Our customers load lathes and washing machines by hand with turned blanks of a few kilograms.
They ask for a six-axis industrial robot arm on its own stand, with a hand. We expect to sell 1,500 a year.

1. Payload: 24 kg at the tool flange, hand included, with its centre of gravity up to 100 mm in front of the flange.
2. Reach: 1,730 mm from the base axis to the wrist centre. It must also pick 550 mm from that axis, and serve stations all the way round.
3. Speed: at least 170 degrees a second at the three main joints, 360 at the next two and 550 at the flange. These last three turn at least 180, 120 and 360 degrees each way.
4. It returns to a taught point within 0.1 mm.
5. The hand holds blanks of up to 3 kg by a neck 25 to 40 mm wide under a wider head, at least 450 mm beyond the flange. Hands are exchanged automatically.
6. The hand's air and signal lines may not hang outside the wrist. A spare air line and 15 spare wires end near the elbow.
7. Coolant splashes everywhere: IP67 at the wrist, IP54 elsewhere.
8. Our existing cabinet controls and feeds it: 200 V three-phase, 2 kVA.
9. Hands in stock need a 62 mm boss, eight M4 threads and a 4 mm pin hole on a 56 mm circle. Without its stand, the arm must fit machine frames with four M16 threads on a 335 mm square and two 12 mm dowels, 260 mm apart on a line 170 mm from the centre.
10. The stand raises the arm's foot 420 to 520 mm and covers at most 550 mm square of floor. All together weighs at most 400 kg.
11. Every joint holds still without power. Hard stops on the three main joints arrest an overrun at full speed.
12. The maker is a casting and machining shop. It cuts no gear teeth, and castings that need heat treatment must be ordered treated.

# The design

**What 24 kg at full stretch asks of the joints**

The worst holding case is the arm stretched out level, with the load 200 mm beyond the wrist centre: 100 mm to the flange and 100 mm more. At the shoulder the load alone makes 24 × 9.81 × 1.78 m = 419 N m. The links and the equipment on the elbow add about 750 N m by their estimated masses, so the shoulder must hold about 1,170 N m. The elbow holds about 410 N m. The load puts 24 × 9.81 × 0.2 = 47 N m on the wrist's bend, and the wrist's own weight brings that to about 49. The roll holds most when the forearm lies on its side and the wrist is bent square towards the forearm's heavier side. That weight then joins in, and I estimate 54 N m.

**Proportions that give the far and the near pick**

The shoulder stands 150 mm in front of the base axis and 505 mm above the foot. The lower arm is 760 mm long. The roll axis passes 200 mm above the elbow, and the wrist lies 795 mm along it. The reach is 150 + 760 + √(200² + 795²) = 1,730 mm.

The 200 mm offset lets the forearm fold down in front of the lower arm. With the lower arm upright and the elbow at its -85 degree limit, the wrist comes to 419 mm from the base axis. A parallel linkage would put the elbow motor down on the turret and save 7.5 kg × 9.81 × 0.76 m = 56 N m at the shoulder. But its bars close up near a straight line and cannot give the elbow's 245 degrees. The motor therefore rides at the elbow.

The lower arm stands on one side only. A fork would straddle the turret and need a second bearing at each joint. The cycloidal reducers already contain an angular-contact pair that carries the tilting load.

**Three strong joints**

Swivel and shoulder share one drive: a 2.7 kW motor and a 121:1 cycloidal reducer. It gives 12.7 × 121 × 0.85 = 1,306 N m, against the reducer's 1,320. The elbow has 1.4 kW and 126:1, limited by its reducer to 500 N m.

Fifteen M10 screws hold the lower arm to the shoulder reducer. At 45 kN each and a friction of 0.15 they carry 6.4 kN m, twice the drive's estimated peak of 3,250 N m.

At 197, 190 and 210 degrees a second the motors turn at 3,970, 3,830 and 4,410 rpm, below their limits of 4,500, 4,500 and 5,000.

**A wrist that stays open in the middle**

The hand's lines need a passage, which I set at 50 mm through the last three axes. The usual layout, three motors behind the elbow driving nested tubes, would wrap all three drives round that passage. Instead, only one of the three, the roll motor, sits at the elbow. It lies crosswise and drives a hollow 30:1 strain wave reducer through spiral bevels of 18 and 48 teeth, 80:1 in all. The bend and flange motors lie across the forearm, each with a toothed belt on its own side. This puts 3.4 kg about 0.43 m from the elbow, only 14 N m.

The bend has 80:1. The flange has 42:1, through a 20 to 28 tooth belt, spiral mitre gears and a hollow strain wave unit. The reducers set the ratings: 54 N m at the roll, 63 at the bend and 39 at the flange. The first two are the ratings of stock units of like size, and the third lies between those of two stock sizes. Mine are built to order, so their maker must confirm them. Bending the wrist also turns the flange slightly, which the controller corrects.

**Lines past six joints**

The swivel motor occupies the base axis, so the cables go round it. A circular energy chain runs in a well round the column and allows 203 degrees each way. A loose loop would rub on the well's walls. A sleeved harness climbs the lower arm under a cover.

At the roll, the leads of the two forearm motors form a flat band, 40 × 3 mm, wound like a clock spring on a moulded hub. It allows 270 degrees each way for the joint's 200. An outside hose feeds a valve box behind the elbow. From there the tool lines run through the roll shaft, under the forearm's motors and through the wrist.

**Stopping a full circle**

A fixed stop would take its own width out of the 360 degrees. Here a dog on the turret pushes a slider, which meets a pad 3 degrees past either end. The drive's peak puts 3,250 / 0.213 m = 15 kN on the pad. An overrun at full speed carries about 1,050 J by estimate. The pads are soft aluminium, 16 mm square and 50 mm long: they bear the first load unharmed and crush under the second, after which they are renewed.

Shoulder and elbow have polyurethane sleeves on M20 screws. They hold a drive's peak torque but cannot absorb an overrun from speed. Both joints need crushing pads like the swivel's instead, on lugs and posts to match. Their size must be worked out from each joint's overrun, with the arm's weight and the drive still pushing, and may cost a few degrees of travel.

**Iron below the elbow, aluminium above**

Base and drive casings are grey iron; turret and lower arm are ductile iron, all sand cast with cores. The lower arm is only 134 mm wide at mid length, and iron is more than twice as stiff as aluminium in that width. Beyond the elbow, mass counts more, so the housings, forearm and wrist are A356 in permanent moulds, which 1,500 a year keeps busy. The three links are ordered in temper T6. Castings have drafted walls and 3 mm of stock on most milled faces.

Roll shaft, trunnion and tool flange are turned from 42CrMo4, with hardened and ground seal tracks. The belts' covers and the elbow's cover are cast; the other covers and the brackets are laser-cut sheet. Motors, reducers, bevel gears, bearings, belts, tool changer and gripper cylinder are bought.

**Stand and hand**

The stand is a welded octagon of 6 mm plate. Its 24 mm top is faced, tapped and reamed after welding, since welding would pull a finished seat out of flat. A round and a diamond pin place the foot.

The hand is a light frame of three 16 mm rods behind a pneumatic gripper. Its fingers end 535 mm past the flange, and their tips open to 44 mm and close to 20 mm.

**Assembly and service**

The two large drives are built on the bench. The swivel drive and filled chain go into the turret, then the turret joins the base and both go on the stand. Shoulder drive, lower arm, elbow, forearm and wrist follow. Belts are tensioned by slotted motor plates, then the last motor plugs go in and the covers close. The spiral pinion must turn as it enters mesh. Belts are reached under the forearm's side covers. Either encoder back-up cell can be changed while the other keeps the turn counts.

**Check against the brief**

1. Payload: met on estimated link masses at the shoulder (1,170 of 1,300 N m), elbow (410 of 500) and, once its reducer's rating is confirmed, bend (49 of 63). To be tested at the roll, which in its worst pose needs about all of its 54 N m. That leaves nothing for error, so its reducer must get a higher rating; the motor can give 1.27 × 80 × 0.85 = 86 N m.
2. Reach: met, 1,730 mm, down to 419 mm, and ±180 degrees at the base.
3. Speed: met, 190 degrees a second at the slowest main joint, then 410, 410 and 620. Turns: met, 200 and 455 degrees for roll and flange. The bend has 150, cut to 135 one way by this long hand.
4. Return within 0.1 mm: to be tested.
5. Hand: met for neck width and distance. A 3 kg blank and the hand load the bend with about 30 N m of its 63. Each finger presses with 240 N, so at an oily friction of 0.1 the two hold 48 N, against the blank's 29 at rest. The grip under full acceleration isn't shown and must be worked out. A bought changer exchanges hands.
6. Lines: met, with 17 spare wires and an air port at the elbow. The hand's lines twist as roll and flange turn, and their life is to be tested.
7. IP67 and IP54: to be tested.
8. Supply: 200 V met. The motors are rated 8 kW together, so 2 kVA can only be an average over a cycle, to be worked out and tested. It must still be checked whether our cabinet bears the peaks and its amplifiers suit these motors.
9. Hand interface: met, with a 62 mm boss, eight M4 threads and a 4 mm pin hole on a 56 mm circle. Machine frames: met, with four 18 mm holes on a 335 mm square and the dowels' places 260 mm apart, 170 mm from the centre. Two round dowels can bind in two round holes, so the foot's hole over the stand's diamond pin is a slot, 12 mm wide and 14 mm long, along the line through both. The dowels' spacing may then be 1 mm out either way.
10. Stand: met, 470 mm high and 480 mm across. Mass: met, about 360 kg.
11. Brakes: one in every motor, their hold to be tested. Swivel stop: missed with its drive still pushing. Over half a pad's length that adds 15 kN × 25 mm = 375 J to the 1,050. The 1,050 J alone crush a pad by 23 mm, and the 3 mm that the guide still allows take only about 75 kN × 3 mm = 225 J. Pads, slot and guide must grow, and then be tested. Shoulder and elbow stops: missed. They leave it to the controller to brake these joints before they arrive. That kept the stops small but falls short of the brief, so they must change.
12. Maker's limits: met; gears are bought and treated castings are ordered so.

**Weak stops at the main joints**

The model that follows doesn't have the crushing pads for shoulder and elbow yet, nor the swivel's larger ones. These stops hold up the release of every arm.

design.py (build123d, millimetres) builds the pieces and their assembly, and ends with product, the parts list, where each made piece names the folder of its shop programs. Its other words: bodies: what moves as one, the first standing still; joins: how the copies of a body hold; joints: a tree, each at 0 in the pose drawn; flexible: thin and springy; stops: copies that meet at the end of a range; couples: gears, screws, belts and cables; followers: pushed along until they touch; cables: drawn only; order: each copy with the way it comes from, and how far; show: about six seconds of the product at work; stands: false if it is held, hung or bolted down; mounted: what a wall, door or bench holds; pushed: stays until it is moved on; in_place: wound, tied or threaded where it sits; yearly: how many are made in a year; spec: the ratings, loads, sizes and flows of such a product; lead: screwed in along its way; drives: what moves each axis; tools: tool points with their payload; unit: two parts of one bought reducer or screw; tolerances: datums, sizes and fits that matter, by piece. Part 1 of 5:

FILE: design.py
"""Six-axis hollow-wrist handling robot, 24 kg payload, 1,730 mm reach, on its pedestal with hose pack and gripper."""
import math
from functools import cache
from typing import NamedTuple

from build123d import *


ADD, CUT, KEEP = Mode.ADD, Mode.SUBTRACT, Mode.INTERSECT
DRAFT = 1.5
STOCK = 3  # on the faces of castings that are machined
LEAD = 0.5  # lead-in chamfer
PLAY, WIDE_PLAY = 0.04, 0.2  # come off the pilots, the wide one where the seat is milled
TIGHT = 0.02  # bearing journals and gear hubs
SLIP = 0.02  # seats in which a bearing's outer ring floats
SEAL_LEAD = (4.6, 4)  # the 30 degree cone that opens a seal's lip: on the diameter, long
PITCH = {3: 0.5, 4: 0.7, 5: 0.8, 6: 1, 8: 1.25, 10: 1.5, 16: 2, 20: 2.5}
CLEAR = {3: 3.4, 4: 4.5, 5: 5.5, 6: 6.6, 8: 9, 10: 11, 16: 18}
AXES = {"X": Vector(1, 0, 0), "Y": Vector(0, 1, 0), "Z": Vector(0, 0, 1)}


# ---------------------------------------------------------------- outlines
# An outline is a list of circles (u, v, r), anticlockwise, with tangents between them; r < 0 is a hollow bend.
# Across X, u and v are y and z; across Y, x and z; across Z, x and y.

def corners(points, r=0):
    """A polygon (u, v[, r]) with its corners rounded."""
    if sum(a[0] * b[1] - a[1] * b[0] for a, b in zip(points, points[1:] + points[:1])) < 0:
        points = points[::-1]
    circles = []
    for before, p, after in zip(points[-1:] + points[:-1], points, points[1:] + points[:1]):
        here = Vector(*p[:2])
        a, b = (here - Vector(*before[:2])).normalized(), (Vector(*after[:2]) - here).normalized()
        radius = math.copysign(p[2] if len(p) > 2 else r, a.cross(b).Z)
        centre = here + Vector(-a.Y - b.Y, a.X + b.X) * (radius / (1 + a.dot(b)))
        circles.append((centre.X, centre.Y, radius))
    return circles


def rect(u0, u1, v0, v1, r=0):
    return corners([(u0, v0), (u1, v0), (u1, v1), (u0, v1)], r)


def oblong(width, height, r=0, at=(0, 0)):
    return rect(at[0] - width / 2, at[0] + width / 2, at[1] - height / 2, at[1] + height / 2, r)


def disc(d, at=(0, 0)):
    return [(*at, d / 2)]


def inset(outline, by):
    return [(u, v, r - by) for u, v, r in outline]


def polar(r, angle, at=(0, 0)):
    return at[0] + r * math.cos(math.radians(angle)), at[1] + r * math.sin(math.radians(angle))


def moved(items, at, angle=0):
    """Spots or an outline, turned and then shifted."""
    return [(*polar(v, angle + 90, polar(u, angle, at)), *rest) for u, v, *rest in items]


def ring(d, count, start=0, at=(0, 0)):
    return [polar(d / 2, start + 360 * k / count, at) for k in range(count)]


def grid(width, height, at=(0, 0)):
    return [(at[0] + i * width / 2, at[1] + j * height / 2) for i, j in ((-1, -1), (1, -1), (1, 1), (-1, 1))]


def bearings_of(outline):
    """For each circle, the angles at which the outline meets it and leaves it."""
    leave = [math.degrees(math.atan2(b[1] - a[1], b[0] - a[0]) - math.acos((a[2] - b[2]) / math.dist(a[:2], b[:2])))
             for a, b in zip(outline, outline[1:] + outline[:1])]
    return [(a, a + (b - a) % 360 if c[2] > 0 else a - (a - b) % 360) for c, a, b in zip(outline, leave[-1:] + leave[:-1], leave)]


def sketch(outline):
    """The face inside an outline, on XY."""
    if len(outline) == 1:
        return Face(Wire([Edge.make_circle(outline[0][2], Plane((*outline[0][:2], 0)))]))
    arcs = [[Vector(*polar(r, t, (u, v))) for t in (a, (a + b) / 2, b)] for (u, v, r), (a, b) in zip(outline, bearings_of(outline))]
    edges = []
    for arc, following in zip(arcs, arcs[1:] + arcs[:1]):
        if (arc[0] - arc[2]).length > 1e-6:
            edges.append(Edge.make_three_point_arc(*arc))
        edges.append(Edge.make_line(arc[2], following[0]))
    return Face(Wire(edges))


def on_rim(outline, spots):
    """The points of an outline that lie nearest to the spots."""
    rim = sketch(outline).outer_wire()
    return [(round(p.X, 1), round(p.Y, 1)) for p in (rim.closest_points((*s, 0))[0] for s in spots)]


# ---------------------------------------------------------------- features

def across(axis, level):
    return {"X": Plane.YZ.offset(level), "Y": Plane.XZ.offset(-level), "Z": Plane.XY.offset(level)}[axis]


def sign(side):
    return 1 if side[0] == "+" else -1


def on(side, level, spot=(0, 0), turn=0):
    """A place on a face that looks toward side; its z points out of the metal."""
    plane = across(side[1], level)
    return Plane(plane.from_local_coords(spot), plane.x_dir, AXES[side[1]] * sign(side)).location * Rot(0, 0, turn)


def pad(outline, axis, start, end, mode=ADD):
    extrude(across(axis, min(start, end)) * sketch(outline), abs(end - start), dir=AXES[axis], mode=mode)


def taper(outline, axis, start, end, edge=0, draft=DRAFT, mode=ADD):
    """A pad that narrows by its draft from start to end, where its edge is rounded."""
    top = inset(outline, abs(end - start) * math.tan(math.radians(draft)))
    with BuildPart() as body:
        loft([across(axis, start) * sketch(outline), across(axis, end) * sketch(top)], ruled=True)
        if edge:
            fillet(body.faces().sort_by(Axis((0, 0, 0), AXES[axis]))[-1 if end > start else 0].edges(), edge)
    add(body.part, mode=mode)


def spin(profile, axis="Z", at=(0, 0), mode=ADD):
    """Revolves (diameter, level[, corner radius]) about an axis."""
    place = on("+" + axis, 0, at)
    half = sketch(corners([(d / 2, *rest) for d, *rest in profile]))
    revolve(place * (Plane.XZ * half), Axis(place.position, AXES[axis]), mode=mode)


def sector(outline, start, end, mode=ADD):
    """Revolves an outline of (radius, z) about Z, from one angle to another."""
    revolve(Rot(0, 0, start) * (Plane.XZ * sketch(outline)), Axis.Z, end - start, mode=mode)


def tube(bore, outside, start, end, mode=ADD):
    spin([(bore, start), (outside, start), (outside, end), (bore, end)], mode=mode)


def turned(profile):
    with BuildPart() as body:
        spin(profile)
    return body.part


class Flat(NamedTuple):
    """A milled face: all that stands over the level inside the outline is taken off."""
    side: str
    level: float
    outline: list
    height: float = STOCK + 1

    def tools(self):
        with BuildPart() as stock:
            pad(self.outline, self.side[1], self.level, self.level + sign(self.side) * self.height)
        return [stock.part]


class Bore(NamedTuple):
    """A stepped bore: (diameter, depth) from its mouth, with a lead-in on the first steps."""
    side: str
    level: float
    at: tuple
    steps: list
    leads: int = 1

    def tools(self):
        profile, top = [(0, 0)], 0
        for k, (d, depth) in enumerate(self.steps):
            profile += [(d + 2 * LEAD, -top), (d, -top - LEAD)] if k < self.leads else [(d, -top)]
            profile.append((d, -depth))
            top = depth
        return [on(self.side, self.level, self.at) * turned(profile + [(0, -top)])]


class Holes(NamedTuple):
    """Drilled, tapped ("tap" blind, "thread" through) or reamed holes; sink is a spot face (diameter, height) over the level."""
    side: str
    level: float
    spots: list
    d: float
    depth: float
    kind: str = "drill"
    sink: tuple = ()

    @property
    def drill(self):
        return {"drill": self.d, "ream": round(self.d - 0.2, 1)}.get(self.kind) or round(self.d - PITCH[self.d] + 0.01, 1)

    @property
    def drilled(self):
        return self.depth + (3 * PITCH[self.d] if self.kind == "tap" else 1 if self.kind == "ream" else 0)

    def places(self, lift=0):
        return [on(self.side, self.level + sign(self.side) * lift, spot) for spot in self.spots]

    def tools(self):
        profile = [(0, self.sink[1]), self.sink, (self.sink[0], 0)] if self.sink else [(0, 0)]
        profile += [(self.d, 0), (self.d, -self.depth)]
        if self.drilled > self.depth:
            profile += [(self.drill, -self.depth), (self.drill, -self.drilled)]
        tool = turned(profile + [(0, -self.drilled - self.drill / 2 * math.tan(math.radians(20)))])
        return [place * tool for place in self.places()]

    def through(self, thickness, sink=()):
        """The matching clearance holes of a piece that lies on these."""
        return Holes(self.side, self.level + sign(self.side) * thickness, self.spots, CLEAR[self.d], thickness + 1, sink=sink)

    def threads(self):
        return [{"male": False, "d": self.d, "pitch": PITCH[self.d], "from": list(a.position), "to": list(b.position)}
                for a, b in zip(self.places(), self.places(-self.depth))]


def zero_mark(side, level, spot):
    """One of two drilled dots that face each other across a joint at its zero"""
    return Holes(side, level, [spot], 2.5, 1.5)


def machine(*features):
    add([tool for feature in features for tool in feature.tools()], mode=CUT)


class Bend(NamedTuple):
    """The flange lies left of the line from start to end; the inside radius is 1.5 thicknesses."""
    start: tuple
    end: tuple
    angle: float


BEND_RADIUS, BEND_K = 1.5, 0.43


def allowance(angle, t):
    return math.radians(abs(angle)) * (BEND_RADIUS + BEND_K) * t


def setback(angle, t):
    """How far the bend line lies short of the outside corner."""
    return (BEND_RADIUS + 1) * t * math.tan(math.radians(angle / 2)) - allowance(angle, t) / 2


class Sheet(NamedTuple):
    """A blank on XY with its windows, drilled holes and bends (outermost first)."""
    t: float
    outline: list
    windows: list = []
    holes: list = []
    bends: list = []


def punched(size, spots):
    return [disc(CLEAR[size], spot) for spot in spots]


def fold(flat, bend, t):
    a, b, width = Vector(*bend.start), Vector(*bend.end), allowance(bend.angle, t)
    line, length = Plane(a, b - a, (0, 0, 1)), (b - a).length
    zone = line * Solid.make_box(length + 0.2, width, t, Plane((-0.1, -width / 2, 0)))
    beyond = line.from_local_coords((length / 2, width / 2 + 1, t / 2))
    rest, flange = sorted(flat.cut(zone).solids(), key=lambda s: s.is_inside(beyond))
    hinge = Axis(line.from_local_coords((0, -width / 2, (BEND_RADIUS + 1) * t if bend.angle > 0 else -BEND_RADIUS * t)), (b - a) * bend.angle)
    with BuildPart() as folded:
        add(rest)
        revolve(line * (across("Y", -width / 2) * sketch(rect(0, length, 0, t))), hinge, abs(bend.angle))
        add(flange.translate(-line.y_dir * width).rotate(hinge, abs(bend.angle)))
    return folded.part


def bent(place, bend, t):
    """Where a place on the blank goes when the bend is made."""
    a, b, width = Vector(*bend.start), Vector(*bend.end), allowance(bend.angle, t)
    line = Plane(a, b - a, (0, 0, 1))
    if line.to_local_coords(place.position).Y < 0:
        return place
    pivot = Pos(0, -width / 2, (BEND_RADIUS + 1) * t if bend.angle > 0 else -BEND_RADIUS * t)
    return line.location * pivot * Rot(bend.angle, 0, 0) * pivot.inverse() * Pos(0, -width) * line.location.inverse() * place


def sheet_metal(sheet):
    with BuildPart() as blank:
        pad(sheet.outline, "Z", 0, sheet.t)
        for window in sheet.windows:
            pad(window, "Z", 0, sheet.t, CUT)
        machine(*sheet.holes)
        for bend in sheet.bends:
            add(fold(blank.part, bend, sheet.t), mode=Mode.REPLACE)
    return blank.part


def flowing(rows, step=25):
    """Rows at even steps, on curves that pass through the given ones without overshooting."""
    rates = [[(v - u) / (b[0] - a[0]) for u, v in zip(a, b)] for a, b in zip(rows, rows[1:])]
    slopes = [rates[0], *([2 * p * q / (p + q) if p * q > 0 else 0 for p, q in zip(a, b)] for a, b in zip(rates, rates[1:])), rates[-1]]
    count, out = round((rows[-1][0] - rows[0][0]) / step), []
    for i in range(count + 1):
        z = rows[0][0] + (rows[-1][0] - rows[0][0]) * i / count
        k = min(sum(row[0] <= z for row in rows), len(rates)) - 1
        h = rows[k + 1][0] - rows[k][0]
        t = (z - rows[k][0]) / h
        out.append([(1 + 2 * t) * (1 - t) ** 2 * a + t * (1 - t) ** 2 * h * p + t * t * (3 - 2 * t) * b + t * t * (t - 1) * h * q
                    for a, b, p, q in zip(rows[k], rows[k + 1], slopes[k], slopes[k + 1])])
    return out


def beam(rows):
    """A loft along Z through rows (z, x0, x1, y0, y1, radius at y0, radius at y1), drafted both ways from x = 0."""
    lean = math.tan(math.radians(DRAFT))
    loft([across("Z", z) * sketch(corners([(0, y0), (x1, y0 + lean * x1, r0), (x1, y1 - lean * x1, r1),
                                           (0, y1), (x0, y1 + lean * x0, r1), (x0, y0 - lean * x0, r0)]))
          for z, x0, x1, y0, y1, r0, r1 in flowing(rows)])


# ---------------------------------------------------------------- skeleton and pose

PEDESTAL_HEIGHT = 470
SHOULDER_AT = (150, 505)
LOWER_LENGTH, ELBOW_OFFSET, UPPER_LENGTH, FLANGE_OFFSET = 760, 200, 795, 100
ELBOW_AT, ROLL_AT, WRIST_AT = (0, LOWER_LENGTH), (0, ELBOW_OFFSET), (UPPER_LENGTH, 0)
PASSAGE = 50
POSE = {"swivel": -66, "shoulder": -60, "elbow": -38, "roll": 0, "bend": -106, "flange": 0}
# The controller's limits; the elbow's is taken against the lower arm.
LIMITS = {"swivel": (-180, 180), "shoulder": (-105, 155), "elbow": (-85, 160), "roll": (-200, 200), "bend": (-150, 150), "flange": (-455, 455)}

TURRET = Pos(0, 0, PEDESTAL_HEIGHT)
BASE = TURRET * Rot(0, 0, -POSE["swivel"])
LOWER = TURRET * Pos(SHOULDER_AT[0], 0, SHOULDER_AT[1]) * Rot(0, POSE["shoulder"], 0)
ELBOW = LOWER * Pos(0, 0, LOWER_LENGTH) * Rot(0, -POSE["elbow"], 0)
UPPER = ELBOW * Pos(0, 0, ELBOW_OFFSET) * Rot(POSE["roll"], 0, 0)
WRIST = UPPER * Pos(UPPER_LENGTH, 0, 0) * Rot(0, -POSE["bend"], 0)
NOSE = WRIST * on("+X", 0)  # z runs from the wrist centre through the flange
TOOL = NOSE * Rot(0, 0, POSE["flange"])


# ---------------------------------------------------------------- bought drives: catalogue frames

class Servo(NamedTuple):
    """Flange face on z = 0, shaft toward -z; stator, brake and encoder end at the three lengths."""
    square: float
    flange: float
    pilot: tuple
    circle: float
    screw: int
    shaft: tuple
    key: int
    end_tap: int
    lengths: tuple
    sockets: tuple  # (thread or LATCHED, x, y, z) of the power and the encoder socket


LATCHED, LATCHED_BODY = "latched", oblong(10, 14, 1.5)  # crimp connector, 2 x 3 poles at 4.14; it passes the roll shaft's lead way
LARGE_MOTOR = Servo(130, 12, (110, 5), 145, 8, (24, 40), 8, 6, (110, 145, 190), ((23, 82, 0, 127), (12, 58, 0, 158)))
ELBOW_MOTOR = Servo(130, 12, (110, 5), 145, 8, (19, 35), 6, 6, (74, 109, 154), ((23, 82, 0, 91), (12, 58, 0, 122)))
WRIST_MOTOR = Servo(60, 6, (50, 3), 70, 4, (14, 22), 5, 5, (62, 92, 115), ((LATCHED, 29, 9, 103), (8, 29, -9, 103)))


class Cycloidal(NamedTuple):
    """Output face on z = 0, the motor's flange at z = motor."""
    outside: float
    flange: tuple
    pilot: float
    length: float
    circle: float
    screw: int
    carrier: float
    group: list  # (radius, angle) of the M10 taps between two planets
    planets: tuple  # circle, diameter
    motor: float

    def case_spots(self, at=(0, 0)):
        return ring(self.circle, 16, 11.25, at)

    def carrier_spots(self, turn=0, at=(0, 0)):
        return [polar(r, turn + angle + third, at) for third in (0, 120, 240) for r, angle in self.group]

    def taps(self):
        return Holes("-Z", 0, self.carrier_spots(), 10, 20, "tap")

    def sleeve_seat(self, side, level, turn=0, at=(0, 0)):
        """In the link, for the dowel sleeve round one carrier screw."""
        r, angle = self.group[1]
        return Holes(side, level, [polar(r, turn + (angle if side == "+Z" else -angle), at)], DOWEL_SLEEVE[0], SLEEVE_SUNK, "ream")


LARGE_REDUCER = Cycloidal(221, (27, 47), 182, 66, 204, 10, 166, [(67, -27), (67, -9), (67, 9), (67, 27), (46, 0)], (84, 60), 120)
ELBOW_REDUCER = Cycloidal(159, (24, 40), 130, 58, 145, 6, 118, [(45, -25), (45, 0), (45, 25)], (60, 36), 95)
CARRIER_TURN = 30
# The dowels of the reducers are spring pins, which give where two holes are not quite in line: diameter, length, wall
DOWEL_SLEEVE, SLEEVE_SUNK = (13, 10, 1.2), 6.5  # ISO 13337
CASING_PIN, ELBOW_PIN, EAR_PIN = (8, 60, 1.5), (6, 16, 1.1), (5, 12, 0.9)  # ISO 8750
CORD, GROOVE_DEPTH, GROOVE_WIDTH = 2, 1.6, 2.7  # O-rings
INPUT_END = 8


def ring_step(bore):
    """The recess for an O-ring at the mouth of a bore."""
    return bore + 2 * GROOVE_WIDTH, GROOVE_DEPTH


class StrainWave(NamedTuple):
    """The case's seat on z = 0 and the output toward +z."""
    flange: tuple  # diameter, from, to
    body: tuple  # diameter, from, to
    holes: list
    output: tuple  # bore, diameter, from, to
    taps: Holes
    cup: tuple  # diameter of the flexspline, where its teeth begin
    shaft: tuple  # bore, diameter, from, to


ROLL_CASE_SPOTS, GEAR_HOUSING_SPOTS, ROLL_CIRCLE = ring(132, 8, 22.5), ring(132, 4, 45), 80
CHEEK_CIRCLE, CHEEK_BORE, CHEEK_FLANGE = 94, 86, 102
ROLL_UNIT = StrainWave((142, -10, 0), (120, 0, 38), [Holes("-Z", -4, ROLL_CASE_SPOTS, CLEAR[5], 4, sink=(9.5, 6)), Holes("-Z", -10, GEAR_HOUSING_SPOTS, CLEAR[5], 10)],
                       (70, 100, 22, 44), Holes("+Z", 44, ring(ROLL_CIRCLE, 8), 5, 12, "tap"), (84, 0), (57, 66, -28, 38))
BEND_UNIT = StrainWave((CHEEK_FLANGE, -6, 0), (CHEEK_BORE, 0, 22), [Holes("-Z", -6, ring(CHEEK_CIRCLE, 12), CLEAR[4], 6)],
                       (0, 56, 13, 29), Holes("+Z", 29, ring(30, 6), 6, 10.5, "tap"), (64, 0), (0, 18, -11, 10))
BEND_PINS = Holes("+Z", BEND_UNIT.output[3], ring(46, 2, 90), 5, 7, "ream")
FLANGE_UNIT = StrainWave((122, 0, 6), (102, -24, 0), [Holes("+Z", 6, ring(112, 8, 22.5), CLEAR[4], 6)],
                         (66, 92, -4, 12), Holes("+Z", 12, ring(80, 8), 4, 9, "tap"), (78, -19), (56, 62, -35, 4))


class Bevel(NamedTuple):
    """Apex at the origin; back is the level of its back face, phase 0.5 puts a tooth on +x; mates have opposite hands."""
    teeth: int
    mate: int
    back: float
    phase: float
    hand: int


MODULE, FACE_WIDTH, BACKLASH, SPIRAL = 2, 9, 0.1, 35
ROLL_WHEEL, ROLL_PINION = Bevel(48, 18, 26, 0, 1), Bevel(18, 48, 51, 0, -1)
ROLL_SHIM = 0.5  # behind each of the pair; chosen from the measured seats, to bring it within 0.03 of its marked mounting distance
MITRE_WHEEL, MITRE_PINION = Bevel(40, 40, 43, 0, -1), Bevel(40, 40, 42.7, 0.5, 1)

# ---------------------------------------------------------------- pedestal and base

FOOT, FOOT_HEIGHT, FOOT_RELIEF, EDGE_PAD = 375, 25, 5, 200
FOOT_SPOTS, FOOT_DOWELS = grid(335, 335), [(-130, 170), (130, 170)]
FOOT_PIN, FOOT_PIN_SUNK, PIN_LAND = (12, 30), 15, 2.5  # a round dowel places the foot, and a diamond pin only clocks it
FOOT_PIN_ZONE = 0.05  # true position of their holes
PEDESTAL_HALF, PEDESTAL_FACET, PEDESTAL_WALL, TOP_PLATE, FLOOR_PLATE = 232, 130, 6, 24, 15  # plate thicknesses
SHELL_HEIGHT = PEDESTAL_HEIGHT - TOP_PLATE - FLOOR_PLATE


def octagon(half, facet, r):
    return corners([spot for turn in (0, 90, 180, 270) for spot in moved([(half, -facet), (half, facet)], (0, 0), turn)], r)


PEDESTAL_TAPS = Holes("+Z", TOP_PLATE, FOOT_SPOTS, 16, TOP_PLATE, "thread")
PEDESTAL_DOWELS = Holes("+Z", TOP_PLATE, FOOT_DOWELS, 12 - TIGHT, TOP_PLATE + 1, "ream")
PEDESTAL_LANDS = [Flat("+Z", TOP_PLATE, moved(rect(95, 252, -252, 252, 10), (0, 0), turn), 1) for turn in (0, 180)]  # faced after welding
PEDESTAL_HOLD = Holes("+Z", TOP_PLATE + 1, grid(100, 344), CLEAR[6], TOP_PLATE + 1)  # holes by which it is held on the mill
PEDESTAL_TOP = Sheet(PEDESTAL_HOLD.level, octagon(240, 150, 15), [disc(320)], [PEDESTAL_HOLD])
PEDESTAL_FOOT = Sheet(FLOOR_PLATE, octagon(PEDESTAL_HALF + 6, PEDESTAL_FACET + 3, 15), [disc(200), *punched(16, ring(396, 8))])  # anchor holes beside the wall
FACET_BEND = PEDESTAL_FACET - setback(45, PEDESTAL_WALL)
FLANK_BEND = FACET_BEND + (PEDESTAL_HALF - PEDESTAL_FACET) * math.sqrt(2) - 2 * setback(45, PEDESTAL_WALL)
PEDESTAL_SHELL = Sheet(PEDESTAL_WALL, oblong(2 * (FLANK_BEND + FACET_BEND), SHELL_HEIGHT),
                       bends=[Bend((s * u, s * SHELL_HEIGHT / 2), (s * u, -s * SHELL_HEIGHT / 2), 45) for u in (FLANK_BEND, FACET_BEND) for s in (1, -1)])
PEDESTAL_BACK = PEDESTAL_SHELL._replace(windows=[oblong(170, 220, 50, (0, -30))])  # hand hole to the anchors

SWIVEL_FACE, DRUM_TOP = 145, 165
BOX_REAR, BOX_WIDTH, BOX_TOP, TOWER_TOP = -310, 292, 140, 205
GASKET, GASKET_SHEET, PANEL_T = 1, 1.2, 5  # gaskets fitted and free
PANEL_FACE = BOX_REAR - GASKET - PANEL_T
TOWER = rect(BOX_REAR - 6, -257, -73, 133, 10)
PANEL_OUTLINE, PANEL_MOUTH = rect(-BOX_WIDTH / 2, BOX_WIDTH / 2, FOOT_RELIEF, BOX_TOP, 4), rect(-134, 134, 20, 124, 14)
BASE_SOLE = Flat("-Z", 0, oblong(420, 420))
BASE_COLUMN = Flat("+Z", SWIVEL_FACE + 5, disc(240))
BASE_LID_SEAT = Flat("+Z", TOWER_TOP, inset(TOWER, -2))
BASE_PANEL_SEAT = Flat("-X", BOX_REAR, rect(-150, 150, 0, 210), 8)
BASE_PILOT = Bore("+Z", BASE_COLUMN.level, (0, 0), [(LARGE_REDUCER.carrier, 5)])
BASE_CARRIER_HOLES = Holes("-Z", SWIVEL_FACE - 20, LARGE_REDUCER.carrier_spots(), CLEAR[10], 21, sink=(18, 4))
FOOT_HOLES = Holes("+Z", FOOT_HEIGHT - 2, FOOT_SPOTS, CLEAR[16], FOOT_HEIGHT, sink=(32, 3))
FOOT_DOWEL_HOLES = Holes("-Z", 0, FOOT_DOWELS[:1], 12, FOOT_HEIGHT + 1, "ream")
# The second dowel only clocks the foot: its slot is 12 H7 wide, is held across its length to FOOT_PIN_ZONE like the round hole, and leaves the dowels' spacing 1 mm either way
FOOT_DOWEL_SLOT = Flat("-Z", FOOT_HEIGHT + 1, moved([(-1, 0, 6), (1, 0, 6)], FOOT_DOWELS[1]), FOOT_HEIGHT + 2)
WELL_FLOOR, WELL_ROOF, LOOP_RADIUS = 27, 213, 151
BASE_DRAINS = Holes("-Z", FOOT_RELIEF, ring(326, 8, 22.5), 8, WELL_FLOOR - FOOT_RELIEF, "thread")  # plugged; eight, by which it is also held on the mill
BASE_SLEEVE = LARGE_REDUCER.sleeve_seat("+Z", SWIVEL_FACE)
WELL_SEAL, SEAL_TRACK = (362, 370, 6), 173  # bore, outside and depth of its seat; the level that its lip runs on
WELL_SEAL_BORE = Bore("+Z", DRUM_TOP, (0, 0), [WELL_SEAL[1:]])
# The swivel's old grease leaves under its planets, by a tube to the panel
GREASE_TUBE = 8
BASE_PORT = BASE_CARRIER_HOLES._replace(spots=[(-58, 0)], d=10, kind="thread")
GREASE_WAY = Holes("-X", -113, [(0, 74)], GREASE_TUBE + 0.2, 18)
BASE_EARTH = Holes("+Z", 18, [(-286, 90)], 5, 8.5, "tap", (20, 4))
BASE_MARK = zero_mark("+Y", 191.5, (0, 152))
# The swivel's stop slides ahead of the dog, so that the full turn is free, and meets a pad of soft aluminium 3 degrees past either end.
# The pad bears the drive's peak torque (15 kN) unharmed. An overrun at full speed and reach (1,050 J) upsets it by 23 mm, at 28 to 70 kN,
# and ends at 189 degrees
SLIDER_X, SLIDER_FOOT, SLIDER_NOSE, SLIDER_TRAVEL, STOP_PAD, PAD_GIVE = -213, (31.6, 56, 16.7), (20, 24, 41), 46, (16, 50), 26
STOP_SLOT, STOP_SLOT_DEPTH = (SLIDER_FOOT[0] + 2 * WIDE_PLAY, SLIDER_FOOT[1] + 2 * (SLIDER_TRAVEL + STOP_PAD[1])), 17
STOP_PAD_SPOTS = ring(STOP_SLOT[1] - STOP_PAD[1], 2, 90, (SLIDER_X, 0))
BASE_STOP_SEAT = Flat("+Z", 143, rect(-256, -194, -150, 150, 11))
BASE_STOP_SLOT = Flat("+Z", BASE_STOP_SEAT.level - STOP_SLOT_DEPTH, oblong(*STOP_SLOT, 7.5, (SLIDER_X, 0)), STOP_SLOT_DEPTH)
GUIDE_TAPS = Holes("+Z", BASE_STOP_SEAT.level, [(-239, y) for y in range(-100, 101, 25)], 8, 15.5, "tap")
STOP_GUIDE = Sheet(10, rect(-255, -195, -128, 128, 5),
                   [oblong(SLIDER_NOSE[0] + 1, SLIDER_NOSE[1] + 2 * (SLIDER_TRAVEL + PAD_GIVE), 2, (SLIDER_X, 0))], [Holes("+Z", 10, GUIDE_TAPS.spots, CLEAR[8], 10)])
PANEL_TAPS = Holes("-X", BOX_REAR, [*grid(272, 118, (0, 72)), (-9, 131), (-9, 13)], 5, 12, "tap")
LID_TAPS = Holes("+Z", TOWER_TOP, grid(32, 184, (-286, 30)), 4, 10, "tap")
HOLDER_SPOTS, HOLDER_RISE, HOSE_D, CLINCH_HOLE = [(-23, 0), (23, 0)], 30, 32, 6.4
# A circular energy chain rolls between a trough on the well's floor and one under its roof; its two runs allow 203 degrees each way.
# The ten lines fill 57% of it, and its bend is 5.4 diameters of the thickest
CHAIN, CHAIN_INSIDE, CHAIN_START, CHAIN_RUNS = (48, 34), (42, 29), 99, 203
TROUGH, TROUGH_ARC, TROUGH_TURN = (53, 30, 1), 238, 8  # width, height, sheet; degrees
CHAIN_BEND, CHAIN_GRIP = (WELL_ROOF - WELL_FLOOR - CHAIN[1]) / 2 - TROUGH[2], TROUGH[2] + (CHAIN[1] - CHAIN_INSIDE[1]) / 2
# It is drawn as it lies, without its links, half with the base and half with the turret
LOWER_RUN, UPPER_RUN = (((CHAIN_RUNS - rise * POSE["swivel"]) / 2, (WELL_FLOOR + WELL_ROOF) / 2 - rise * CHAIN_BEND, rise) for rise in (1, -1))
CHAIN_SPOTS = [polar(LOOP_RADIUS + out, CHAIN_START + 7) for out in (-9, 9)]
TROUGH_SPOTS = [polar(LOOP_RADIUS + 9, TROUGH_TURN + s * (TROUGH_ARC / 2 - 3)) for s in (1, -1)]
WELL_TAPS = Holes("-Z", FOOT_RELIEF, TROUGH_SPOTS, 5, WELL_FLOOR - FOOT_RELIEF, "thread")
CHAIN_NUTS = Holes("-Z", WELL_FLOOR + TROUGH[2], CHAIN_SPOTS, 5, 6.5, "thread")
CHAIN_HOLES = CHAIN_NUTS.through(18, (10, 5))

ENCODER_INLET, POWER_INLET = ((113, 67), 48), ((54, 67), 72)  # place, length of the insert
USER_AT, AIR_AT, SUPPLY_AT, BUS_AT, BATTERY_AT = (-6, 56), (4, 103), (-117, 108), (-54, 96), (-84, 42)
USER_EARS = [(-13, 13), (13, -13)]
INLET_TAPS = Holes("+Z", PANEL_T, [(u, v + s * (length / 2 + 9)) for (u, v), length in (ENCODER_INLET, POWER_INLET) for s in (1, -1)], 4, PANEL_T, "thread")
USER_TAPS = Holes("+Z", PANEL_T, moved(USER_EARS, USER_AT), 3, PANEL_T, "thread")
BUS_TAPS = Holes("+Z", PANEL_T, grid(50, 32, BUS_AT), 4, PANEL_T, "thread")
BUS_SIDE_TAPS = BUS_TAPS._replace(spots=grid(71, 32, BUS_AT))  # for the bracket of a fieldbus connector; their screws keep them shut
HATCH_TAPS = Holes("+Z", PANEL_T, [(-35, 62), (-35, 17), (-134, 32), (-102, 86)], 4, PANEL_T, "thread")
EARTH_TAP = Holes("+Z", PANEL_T, [(-19, 27), (14, 26), (90, 26)], 5, PANEL_T, "thread")
GREASE_TAP = Holes("+Z", PANEL_T, [(-98, 101)], 10, PANEL_T, "thread")
BATTERY_EARS = ring(66, 2)
BATTERY_TAPS = Holes("+Z", 3, moved(BATTERY_EARS, BATTERY_AT), 3, 3, "thread")
PANEL = Sheet(PANEL_T, PANEL_OUTLINE,
              [*punched(5, PANEL_TAPS.spots), *(oblong(24, length - 2, 3, at) for at, length in (ENCODER_INLET, POWER_INLET)), disc(24, USER_AT),
               disc(16.5, AIR_AT), disc(16.5, SUPPLY_AT), oblong(36, 26, 4, BUS_AT), oblong(84, 38, 4, BATTERY_AT)],
              [INLET_TAPS, USER_TAPS, BUS_TAPS, BUS_SIDE_TAPS, HATCH_TAPS, EARTH_TAP, GREASE_TAP])
PANEL_GASKET = Sheet(GASKET_SHEET, PANEL_OUTLINE, [PANEL_MOUTH, *punched(5, PANEL_TAPS.spots)])
BUS_COVER = Sheet(3, oblong(62, 44, 3, BUS_AT), punched(4, BUS_TAPS.spots))
BATTERY_HATCH = Sheet(3, corners([(-29, 10), (-122, 10), (-140, 26), (-140, 91), (-97, 91), (-97, 68), (-29, 68)], 3), punched(4, HATCH_TAPS.spots), [BATTERY_TAPS])
BOARD_SIZE, BOARD_SPOTS, BOARD_AT, STANDOFF = (130, 28, 1.6), grid(122, 20), (-286, 30), 8  # encoder back-up board
BOARD_INLETS, BOARD_OUTLETS = [(50, 4.5), (50, -4.5)], range(-52, 9, 12)
BASE_LID = Sheet(2, rect(BOX_REAR, -261, -69, 129, 5), [*punched(4, LID_TAPS.spots), *(disc(4.2, at) for at in moved(BOARD_SPOTS, BOARD_AT, 90))])

# ---------------------------------------------------------------- drive casing and turret

CASING_SEAT, CASING_NECK, CASING_WALL = 80, 180, 22
CASING_TAPS = Holes("+Z", LARGE_REDUCER.motor, ring(LARGE_MOTOR.circle, 4, 45), 8, 15, "tap")
CASING_PORTS = Holes("+Z", LARGE_REDUCER.motor, ring(146, 2, 90), 10, CASING_WALL, "thread")
CASING_HOLES = Holes("+Z", CASING_SEAT, LARGE_REDUCER.case_spots(), CLEAR[10], CASING_SEAT - LARGE_REDUCER.flange[1])
SWIVEL_DRIVE_TURN, SHOULDER_DRIVE_TURN = 45, 180
# Two screws keep reducer and casing together on the hoist, and one dowel clocks both to the turret
KEEPER_TAPS = Holes("-Z", LARGE_REDUCER.flange[1], ring(LARGE_REDUCER.circle, 2), 6, 12, "tap")
CASING_DOWEL = CASING_HOLES._replace(spots=ring(LARGE_REDUCER.circle, 1, 90), d=8, depth=CASING_HOLES.depth + 1, kind="ream")
LARGE_CASE_HOLES = [KEEPER_TAPS.through(20), CASING_DOWEL._replace(level=KEEPER_TAPS.level)]

SHOULDER_FACE, RING_FACE, RING_BACK, RING_D, BLOCK_TOP = -152, -105, -50, 256, 656
DISC_BOTTOM, DISC_TOP, DUCT_BOTTOM, DUCT_FLOOR, DECK_TOP, DUCT_SIDE = 170, 192, 214, 222, 286, -250
DECK = [(62, 8, 129), (-100, 107, 30), (-90, -122, 30), (62, -23, 129)]
DUCT = corners([(-30, 135, 10), (-172, 135, 40), (-232, 20, 200), (-205, -120, 200), (-118, DUCT_SIDE - STOCK - 1, 12), (128, DUCT_SIDE - STOCK - 1, 12), (128, -60, 12), (-30, -60, 10)])
DUCT_HUMP = corners([(-14, 280), (122, 280), (122, 294, 6), (45, 318, 30)])
UPRIGHT = [(*SHOULDER_AT, RING_D / 2), (-62, 268, 14), (180, 268, 14)]
UPRIGHT_SLOPE = corners([(RING_FACE + 2, DECK_TOP - 6), (134, DECK_TOP - 6), (-58, 640), (RING_FACE + 2, 640)])
DUCT_LID = corners([(-45, 130), (-168, 130, 35), (-226, 20, 200), (-200, -118, 200), (-115, -247), (-22, -247), (-104, -140, 40), (-116, 35, 90), (-45, 108)], 6)
DUCT_MOUTH = corners([(-66, 117), (-160, 117, 20), (-211, 18, 150), (-186, -112, 150), (-108, -232), (-62, -232), (-126, -140, 40), (-134, 45, 90)], 7)
DUCT_DOOR = rect(-98, 104, 230, 270, 10)
HARNESS_D, UPPER_HARNESS_D, HARNESS_Y, HARNESS_ROOT = 48, 38, -227, (85, -206)
HARNESS_GLAND = (62, 279, 299)  # diameter, from, to
LID_LEVEL = DECK_TOP + 2
TURRET_RING = Flat("-Y", RING_FACE, disc(RING_D + 4, SHOULDER_AT))
TURRET_DOOR_SEAT = Flat("-Y", DUCT_SIDE, rect(-135, 135, 208, 324), 5)
TURRET_LID_SEAT = Flat("+Z", LID_LEVEL, inset(DUCT_LID, -1))
TURRET_SEAL_TRACK = Flat("-Z", SEAL_TRACK, disc(390), STOCK)
TURRET_SWIVEL_SEAT = Bore("-Z", SEAL_TRACK, (0, 0), [(LARGE_REDUCER.outside, SWIVEL_FACE + CASING_SEAT - SEAL_TRACK)])
TURRET_SHOULDER_SEAT = Bore("-Y", RING_FACE, SHOULDER_AT, [(LARGE_REDUCER.outside, SHOULDER_FACE + CASING_SEAT - RING_FACE)])
SWIVEL_TAPS = Holes("-Z", SWIVEL_FACE + CASING_SEAT, LARGE_REDUCER.case_spots(), 10, 20, "tap")
SHOULDER_TAPS = Holes("-Y", SHOULDER_FACE + CASING_SEAT, LARGE_REDUCER.case_spots(SHOULDER_AT), 10, 22, "thread")
SWIVEL_DOWEL = Holes("-Z", SWIVEL_TAPS.level, moved(CASING_DOWEL.spots, (0, 0), SWIVEL_DRIVE_TURN), 8, 9, "ream")
SHOULDER_DOWEL = Holes("-Y", SHOULDER_TAPS.level, moved(CASING_DOWEL.spots, SHOULDER_AT), 8, 9, "ream")
DUCT_LID_TAPS = Holes("+Z", LID_LEVEL, on_rim(inset(DUCT_LID, 5.9), [(-55, 125), (-170, 115), (-216, -5), (-180, -140), (-98, -243), (-45, -243), (-112, -120), (-112, 30)]), 5, 16, "tap")
DOOR_HOLDER, BRACKET_HOLDER, DUCT_HOLDER = ((92, 284), 0), ((-160, 358), -30), ((-156, -88), -75)
DUCT_HOLDER_TAPS = Holes("+Z", DUCT_FLOOR, moved(HOLDER_SPOTS, *DUCT_HOLDER), 5, 8.5, "tap")
ROOF_TAPS = Holes("-Z", WELL_ROOF, CHAIN_SPOTS, 5, 8, "tap")
ROOF_TROUGH_TAPS = ROOF_TAPS._replace(spots=TROUGH_SPOTS)
TURRET_EARTH = Holes("+Z", DUCT_FLOOR, [(-140, -150)], 5, DUCT_FLOOR - DUCT_BOTTOM, "thread")
DOOR_SPOTS, BRACKET_SPOTS = [(18, 222), (112, 226), (45, 304), (-18, 278)], [(-107, 230), (-107, 274)]
DOOR_TAPS = Holes("-Y", DUCT_SIDE, DOOR_SPOTS + BRACKET_SPOTS + moved(HOLDER_SPOTS, *DOOR_HOLDER), 5, 10, "tap")
# Polyurethane sleeves on M20 screw heads, 1 to 3 degrees past the ranges, hold a drive's peak torque; from speed it is the controller that brakes
BUFFER_D, BUFFER_LENGTH = 46, 20
SHOULDER_STOP_TAPS = Holes("-Y", RING_FACE, [polar(170, angle, SHOULDER_AT) for angle in (212.5, 268.5)], 20, 24, "thread", (BUFFER_D, 4))
# Holes by which the turret is held on the mill
SKIRT_HOLES = Holes("-Z", DISC_BOTTOM, [polar(211, angle) for angle in (-48, -36, 45, 75, 105, 135)], CLEAR[6], DISC_TOP - DISC_BOTTOM)
TURRET_CLAMP_TAPS = Holes("-Y", RING_FACE - 2, ring(30, 2, 0, (-10, 329)), 5, 8, "tap")
SHIPPING_TAPS = Holes("+Y", 138, grid(92, 30, (60, 257)), 8, 10, "tap")
DUCT_CLAMP_TAPS = Holes("+Y", 138, ring(40, 2, 0, (-70, 268)), 5, 7, "tap")
# For a DIN 580 M16 eye bolt (700 kg; collar 35, shank 27), from which the 288 kg hang within 7 degrees of upright with the shoulder at 20 and the elbow at -85
SLING_TAP = Holes("+Z", BLOCK_TOP - 1, [(SHOULDER_AT[0], -60)], 16, 29, "tap", (36, 2))
TURRET_MARKS = [zero_mark("+Y", 229, (0, 178)), zero_mark("+Z", BLOCK_TOP, (SHOULDER_AT[0], -91))]
DOG_TAPS = Holes("-Z", DISC_BOTTOM, [(213, -10), (213, 10)], 10, DISC_TOP - DISC_BOTTOM, "thread")
DOG_HOLES = Holes("-Z", 10, DOG_TAPS.spots, CLEAR[10], 14, sink=(17, 10))
# The dog is let into the disc, whose flanks take the blow; the screws only hold it up.
DOG_SIZE, DOG_AT, DOG_DROP, DOG_SUNK = (28, 46), (-SLIDER_X, 0), 15, 8
DOG_SEAT = Flat("-Z", DISC_BOTTOM + DOG_SUNK, oblong(46, DOG_SIZE[1] + 0.1, 5.2, (217, 0)), DOG_SUNK)
GROMMET_AT, HOSE_END_AT, CONDUIT_THREAD = (-180, 22), (-135, 95), 25
DUCT_WAYS = [(11, (-2, 8)), (5, (10, 4)), (11, (-2, -8)), (5, (10, -4))]  # diameter and place of each lead in the grommet
DUCT_COVER = Sheet(2, DUCT_LID, [*punched(5, DUCT_LID_TAPS.spots), disc(40, GROMMET_AT), disc(CONDUIT_THREAD + 0.5, HOSE_END_AT)])
DOOR_PLUG_AT = (-81, 260)
DUCT_DOOR_COVER = Sheet(3, corners([(-116, 215), (122, 215), (122, 294), (45, 317, 30), (-6, 286, 20), (-116, 286)], 4), punched(5, DOOR_TAPS.spots) + punched(10, [DOOR_PLUG_AT]))
BRACKET_SPACER = Sheet(15, rect(-122, -92, 220, 284, 4), holes=[Holes("+Z", 15, BRACKET_SPOTS, CLEAR[5], 15)])  # lets the lower arm pass the bracket
HOSE_BRACKET = Sheet(6, corners([(-122, 220), (-92, 220), (-92, 342), (-190, 392), (-204, 364), (-122, 321, 10)], 4), punched(5, BRACKET_SPOTS),
                     [Holes("+Z", 6, moved(HOLDER_SPOTS, *BRACKET_HOLDER), 5, 6, "thread")])

# ---------------------------------------------------------------- lower arm

ELBOW_FACE, RIB_TOP = -110, -255
ARM_ROWS = [(20, -112, 112, -171, -128, 5, 10), (55, -107, 102, -180, -128, 5, 10), (95, -103, 85, -194, -128, 5, 12), (145, -101, 66, -214, -132, 5, 16),
            (195, -102, 52, -235, -146, 5, 22), (250, -102, 41, -258, -156, 5, 24), (300, -102, 35, -260, -157, 5, 24), (400, -102, 32, -260, -157, 5, 24),
            (460, -102, 32, -260, -155, 5, 24), (500, -102, 32, -254, -152, 5, 24), (550, -99, 34, -236, -147, 5, 24), (600, -92, 40, -207, -139, 5, 22),
            (650, -83, 49, -178, -127, 5, 18), (700, -78, 62, -153, -113, 5, 13), (745, -77, 75, -141, -109, 5, 10)]
ARM_HOLLOW = [(150, -88, 52, -172, -145, 6, 10), (200, -90, 39, -182, -158, 6, 10), (260, -90, 28, -192, -166, 6, 12), (400, -90, 20, -192, -166, 6, 12),
              (500, -90, 20, -192, -162, 6, 13), (560, -85, 23, -181, -155, 6, 12), (650, -70, 36, -157, -137, 5, 8)]
ARM_CHANNEL = [(0, 0, 100), (616, 350, -600), (616, 500, -600), (*ELBOW_AT, 62), (-363, 730, -300), (314, 480, 400), (-386, 150, -300)]
CHANNEL_FLOOR = corners([(-280, -130), (-173, -130), (-173, 105, 100), (-200, 245, 200), (-200, 525, 200), (-143, 725, 60), (-143, 860), (-280, 860)])
CROSS_RIB = corners([(-183, 115), (-160, 111), (-160, 129), (-183, 125)], 3)
CORE_HOLES, CORE_HOLE_D, TIE_PITCH = [(-35, 300), (-35, 438)], 62, 30
ARM_COVER_SEAT = Flat("-Y", RIB_TOP, rect(-110, 60, 225, 515), 6)
ARM_ELBOW_SEAT = Flat("+Y", ELBOW_FACE + 5, disc(176, ELBOW_AT))
ARM_SHOULDER_PILOT = Bore("+Y", SHOULDER_FACE + 4, (0, 0), [(LARGE_REDUCER.carrier, 4)])
ARM_ELBOW_PILOT = Bore("+Y", ARM_ELBOW_SEAT.level, ELBOW_AT, [(ELBOW_REDUCER.carrier, 5)])
ARM_SHOULDER_HOLES = Holes("-Y", SHOULDER_FACE - 19, LARGE_REDUCER.carrier_spots(CARRIER_TURN), CLEAR[10], 20, sink=(18, 3))
ARM_ELBOW_HOLES = Holes("-Y", ELBOW_FACE - 23, ELBOW_REDUCER.carrier_spots(CARRIER_TURN, ELBOW_AT), CLEAR[10], 24, sink=(17, 20))
ARM_SHOULDER_PORT = Holes("-Y", SHOULDER_FACE - 19, [polar(58, 210)], 10, 19, "thread", (18, 3))
ARM_ELBOW_PORT = Holes("-Y", ELBOW_FACE - 31, [polar(38, 90, ELBOW_AT)], 10, 31, "thread", (18, 3))
ARM_COVER_TAPS = Holes("-Y", RIB_TOP, [(-93, 268), (-93, 370), (-93, 470), (24, 325), (23, 370), (23, 415)], 5, 10, "tap")
ARM_TIE_HOLES = Holes("-Y", -201, [spot for at in CORE_HOLES for spot in grid(TIE_PITCH, TIE_PITCH, at)], CLEAR[6], 11)  # for the harness ties
ARM_SLEEVES = [LARGE_REDUCER.sleeve_seat("+Y", SHOULDER_FACE, CARRIER_TURN), ELBOW_REDUCER.sleeve_seat("+Y", ELBOW_FACE, CARRIER_TURN, ELBOW_AT)]
ARM_EARTH = Holes("-Y", -198, [(-72, 370)], 5, 9, "thread", (14, 4))
SHOULDER_LUG_FACE, LUG_FOOT_FACE = -108, -128  # the lug's foot passes over the buffers
ARM_MARKS = [zero_mark("+Y", SHOULDER_LUG_FACE, (0, 160)), zero_mark("+Z", LOWER_LENGTH + 85, (0, -112))]
ELBOW_STOP_TAP = Holes("+Y", -72, [polar(160, 263, ELBOW_AT), polar(135, 222, ELBOW_AT)], 20, 29, "tap", (BUFFER_D + 4, 4))
ARM_SADDLE_TAPS = Holes("+Y", -153, ring(46, 2, 0, (-35, 369)), 5, 7, "tap")
ARM_CLAMP_TAPS = Holes("+Y", -158, [(12, 260), (-76, 260), (9, 480), (-80, 480)], 6, 10, "thread", (11, 6))
ARM_HOLDERS = [((10, 278), 90), ((10, 460), 90)]
TAB_TAPS = Holes("+Z", 3, ring(44, 2, -5, (-32, 527)), 5, 3, "thread")
HARNESS_COVER = Sheet(3, corners([(-100, 240), (34, 246), (31, 400, 0), (31, 542), (-100, 548)], 6), punched(5, ARM_COVER_TAPS.spots),
                      [Holes("+Z", 3, [spot for holder in ARM_HOLDERS for spot in moved(HOLDER_SPOTS, *holder)], CLINCH_HOLE, 3), TAB_TAPS], [Bend((-100, 500), (31, 500), -12)])

# ---------------------------------------------------------------- elbow housing, gear housing, cover, equipment plate

BARREL_REAR, BARREL_FRONT, BARREL_D, SIDE_BOX_FACE, PAD_TOP, SEAT_REAR = 140, 295, 160, -150, 283, -115
ELBOW_WEB = [(0, 0, 100), (255, 130, 30), (255, 170, 20), (165, 170, 20), (125, 138, -20), (50, 115, -30), (-43, 45, 40)]
ELBOW_HOLLOW = corners([(83, -46), (246, 98), (246, 165), (192, 165), (192, 112), (150, 112), (83, 80)], 10)
SIDE_BOX = rect(141, 293, 112, 281, 30)
SIDE_RIM = inset(SIDE_BOX, 4)
USER_PLATE_OUTLINE = corners([(104, 6), (148, 6), (203, 54), (203, 96), (116, 96), (104, 84)], 6)
USER_MOUTH = corners([(116, 20), (141, 20), (194, 66), (194, 82), (116, 82)], 9)
ELBOW_GROMMET_AT, ELBOW_USER_AT, ELBOW_AIR_AT = (131, 34), (149, 65), (181, 69)
ELBOW_WAYS = [(8, (-3.5, 0)), (5, (5, 0))]
# Flat pads on the web's edges meet the elbow's buffers
ELBOW_ANVILS = [moved(oblong(16, 36, 4, at), (0, 0), turn) for at, turn in (((93, 103), -49), ((48, -111), 114))]
ELBOW_CASE_SEAT = Flat("-Y", ELBOW_FACE + ELBOW_REDUCER.flange[1], disc(172))
ELBOW_COVER_SEAT = Flat("-Y", SIDE_BOX_FACE, SIDE_BOX)
ELBOW_MOTOR_SEAT = Flat("+Y", ELBOW_FACE + ELBOW_REDUCER.motor, oblong(136, 136, 22))
ELBOW_PLATE_SEAT = Flat("+Y", 37, inset(USER_PLATE_OUTLINE, -4))
BARREL_REAR_SEAT = Flat("-X", BARREL_REAR, disc(BARREL_D + 4, ROLL_AT), 16)
BARREL_FRONT_SEAT = Flat("+X", BARREL_FRONT, disc(BARREL_D + 4, ROLL_AT), 5)
ELBOW_TOP_PADS = Flat("+Z", PAD_TOP, rect(150, 252, -64, 64))
ELBOW_REAR_SEAT = Flat("-X", SEAT_REAR, rect(-56, 38, -20, 90))
ELBOW_CASE_BORE = Bore("-Y", ELBOW_CASE_SEAT.level, (0, 0), [(ELBOW_REDUCER.pilot, 28)])
ELBOW_MOTOR_BORE = Bore("+Y", ELBOW_MOTOR_SEAT.level, (0, 0), [ring_step(ELBOW_MOTOR.pilot[0]), (ELBOW_MOTOR.pilot[0], 6)], 2)
# The roll reducer has room in its bore: the front bearing centres it before its screws are tightened.
ROLL_UNIT_BORE = Bore("-X", BARREL_REAR, ROLL_AT, [(ROLL_UNIT.body[0] + 0.4, 24)])
ROLL_BEARING, ROLL_BEARING_AT = (100, 125, 13), BARREL_FRONT - 25  # 6820
ROLL_SEAL = (99.9, 130, 8)  # its track is 100 h11, and the bearing passes over it
ROLL_BEARING_BORE = Bore("+X", BARREL_FRONT, ROLL_AT, [(ROLL_SEAL[1], 11.5), (ROLL_BEARING[1] + SLIP, BARREL_FRONT - ROLL_BEARING_AT + 0.5), (118, 33)], 2)
ELBOW_CASE_TAPS = Holes("-Y", ELBOW_CASE_SEAT.level, ELBOW_REDUCER.case_spots(), 6, 16, "tap")
ELBOW_CASE_DOWEL = Holes("-Y", ELBOW_CASE_SEAT.level, ring(ELBOW_REDUCER.circle, 1), 6, 8, "ream")
ELBOW_CASE_HOLES = [Holes("+Z", ELBOW_REDUCER.flange[1], ELBOW_CASE_DOWEL.spots, 6, 16)]
ELBOW_MOTOR_TAPS = Holes("+Y", ELBOW_MOTOR_SEAT.level, ring(ELBOW_MOTOR.circle, 4, 45), 8, 16, "tap")
ROLL_CASE_TAPS = Holes("-X", BARREL_REAR, moved(ROLL_CASE_SPOTS, ROLL_AT), 5, 14, "tap")
GEAR_HOUSING_TAPS = ROLL_CASE_TAPS._replace(spots=moved(GEAR_HOUSING_SPOTS, ROLL_AT))
ELBOW_COVER_TAPS = Holes("-Y", SIDE_BOX_FACE, on_rim(inset(SIDE_RIM, 6.5), [(141, 281), (293, 281), (293, 112), (141, 190), (232, 112)]), 5, 13, "tap")

USER_PLATE_TAPS = Holes("+Y", ELBOW_PLATE_SEAT.level, [(111, 13), (146, 13), (197, 57), (196, 89), (119, 89)], 4, 9, "tap")
TOP_PAD_TAPS = Holes("+Z", PAD_TOP, grid(70, 84, (201, 0)), 6, 11, "tap")
REAR_SEAT_TAPS = Holes("-X", SEAT_REAR, [(-30, 15), (-30, 60)], 6, 11, "tap")
ELBOW_CLAMP_TAPS = Holes("-Y", -66, ring(22, 2, 0, (114, 41)), 5, 7, "tap")  # blind, to keep the wiring room shut
BARREL_CLAMP_TAPS = Holes("+Y", 83, ring(44, 2, 90, (235, 205)), 5, 7, "tap")
ELBOW_PORT = Holes("+Z", 82, [(0, -47)], 10, 28, "thread", (18, 4))
ELBOW_MARKS = [zero_mark("+Z", 82, (0, -66.5)), zero_mark("-Z", ELBOW_OFFSET - BARREL_D / 2, (BARREL_FRONT - 5, 0))]
# The harness ends in a block of sockets that bridges the barrel's window; the leads of motors 3, 5 and 6 plug in there, and no encoder plug fits a power socket
JUNCTION_AT, JUNCTION_FEET, JUNCTION_HEIGHT = (219, ELBOW_OFFSET), ring(98, 2), 22
JUNCTION_TAPS = Holes("-Y", -79, moved(JUNCTION_FEET, JUNCTION_AT), 4, 11, "tap", (12, 3))
JUNCTION_SOCKETS = [(17, (30, 0)), (8, (12, 0)), (LATCHED, (-18, 0)), (8, (-2, -7)), (LATCHED, (-35, 0)), (8, (-2, 7))]
JUNCTION_SIZE = (86, 26)
# Round the roll shaft the cores of the four wrist leads lie side by side in a flat band, wound like a clock spring between a hub and a liner.
# Its 1,295 mm make 4.8 turns tight on the hub and 3.2 against the liner: 270 degrees or more each way, for the roll's 200
BAND, BAND_AT, BAND_TURNS, BAND_PLAY = (40, 3), 224, 4, 1.5
COIL_ROOM, COIL_HUB, COIL_FLANGE, HUB_SPLIT = 140, 71, 118, 0.5
COIL_LINER, COIL_LINER_ARC, COIL_WINDOW = (COIL_ROOM - 0.2, 56, 1.5), 358, (135, 165)  # diameter, width, thickness; degrees
BAND_CLAMP_SPOTS, BAND_CLAMP_AT, BAND_CLAMP = ring(52, 2), (BAND_AT - JUNCTION_AT[0], 13), (62, 14, 9)
BAND_CLAMP_TAPS = Holes("+Y", JUNCTION_SIZE[1] / 2, moved(BAND_CLAMP_SPOTS, BAND_CLAMP_AT), 3, 8, "tap")
USER_PLATE_SOCKET_TAPS = Holes("+Z", 3, moved(USER_EARS, ELBOW_USER_AT), 3, 3, "thread")
USER_PLATE = Sheet(3, USER_PLATE_OUTLINE, [*punched(4, USER_PLATE_TAPS.spots), disc(24, ELBOW_GROMMET_AT), disc(24, ELBOW_USER_AT), disc(16.5, ELBOW_AIR_AT)], [USER_PLATE_SOCKET_TAPS])

DOME, DOME_TOP, COVER_WALL = rect(159, 275, 130, 264, 36), -193, 4
SNOUT_AT, SNOUT_TURN = (172, 140), 48
SNOUT_WIDTH, SNOUT_HEIGHT, SNOUT_SQUEEZE, SNOUT_GLAND_LENGTH = 47, SIDE_BOX_FACE - DOME_TOP - 2, 0.3, 20
DOME_SEAT = Flat("+Y", SIDE_BOX_FACE, rect(110, 296, 80, 284))
DOME_HOLES = ELBOW_COVER_TAPS.through(5, (10, 3))

ROLL_MOTOR_AT, ROLL_MOTOR_FACE, GEAR_HOUSING_REAR = (90, ELBOW_OFFSET), -66, 50
LINER_D, LINER_SEAT, LINER_TIGHT, LINER_SEAL = 55, 54.4, 0.05, (55, 61, 4)
GEAR_HOUSING_SEAT = Flat("+X", BARREL_REAR - 1, disc(BARREL_D, ROLL_AT))
GEAR_MOTOR_SEAT = Flat("-Y", ROLL_MOTOR_FACE, rect(40, 120.8, 150, 250, 11), 5)
GEAR_HOUSING_BORE = Bore("+X", GEAR_HOUSING_SEAT.level, ROLL_AT, [(ROLL_UNIT.flange[0], 9), (ring_step(LARGE_MOTOR.pilot[0])[0], 9 + GROOVE_DEPTH)])
GEAR_SEAL_BORE = Bore("+X", GEAR_HOUSING_REAR + 8, ROLL_AT, [LINER_SEAL[1:], (LINER_D + 1, 9)])
GEAR_MOTOR_BORE = Bore("-Y", ROLL_MOTOR_FACE, ROLL_MOTOR_AT, [ring_step(WRIST_MOTOR.pilot[0]), (WRIST_MOTOR.pilot[0], 26)], 0)
GEAR_HOUSING_HOLES = GEAR_HOUSING_TAPS.through(18, (10, 3))
ROLL_MOTOR_TAPS = Holes("-Y", ROLL_MOTOR_FACE, ring(WRIST_MOTOR.circle, 4, 45, ROLL_MOTOR_AT), 4, 12, "tap")
GEAR_PORTS = Holes("-X", GEAR_HOUSING_REAR, ring(78, 2, 90, ROLL_AT), 6, 9, "thread")

FORK_ROOT = 297
SHAFT_REAR, ROLL_SPIGOT = BARREL_REAR + ROLL_UNIT.output[3], 64
# Eight screws hold the upper arm; the wrist's leads pass between the top two, and the lowest access hole takes the dowel
ROOT_SPOTS = [polar(42, half + angle) for half in (0, 180) for angle in (63, 117, 20, 160)]
LEAD_WAY, ROLL_DOWEL = [(y, ROLL_CIRCLE / 2, 6.5) for y in (-5, 5)], (0, -ROLL_CIRCLE / 2)
SHAFT_WAIST = (66, SHAFT_REAR + 10, ROLL_BEARING_AT - 4)  # diameter, from, to
WRIST_LEADS = [(7, (7.5, 40)), (5, (0, 38.2)), (7, (-7.5, 40)), (5, (0, 43.4))]  # diameter and place in the lead way: power and encoder of motors 5 and 6
SHAFT_TAPS = Holes("+Z", FORK_ROOT, ROOT_SPOTS, 8, 15, "tap")
SHAFT_ACCESS = Holes("+Z", FORK_ROOT, [spot for spot in ROLL_UNIT.taps.spots if abs(spot[0]) > 1], 9.5, 32)
SHAFT_LEAD_WAY = Flat("+Z", FORK_ROOT - 32, LEAD_WAY, 32)
SHAFT_DOWEL = Holes("+Z", FORK_ROOT, [ROLL_DOWEL], 10, 32, "ream")
SHAFT_HOLES = Holes("-Z", SHAFT_REAR, ROLL_UNIT.taps.spots, CLEAR[5], 11)

RACK_Y, RACK_FRONT, RACK_BOTTOM, RACK_TOP = 150, 270, -66, 258  # outer faces of the equipment plate
RACK_REAR_BEND, RACK_FRONT_BEND, RACK_TOP_BEND = SEAT_REAR - 3 + setback(90, 3), RACK_FRONT - setback(90, 3), PAD_TOP + 3 - setback(90, 3)
VALVE_BOX, VALVE_BOX_AT, VALVE_BOX_SPOTS = (150, 300, 72), (70, 100), grid(110, 260)
VALVE_GLANDS, GLAND_LENGTH = [(20, (110, 90)), (20, (110, 122)), (42, (32, 190))], 22  # air in, 24 V and fieldbus in, tool lines out
TOP_HOLDER, RACK_HOLDER = ((212, -108), 90), ((8, 222), 60)


def rack_flange(y):
    """How far from its bend line a point of a flange lies in the blank."""
    return RACK_Y - y - setback(90, 3)
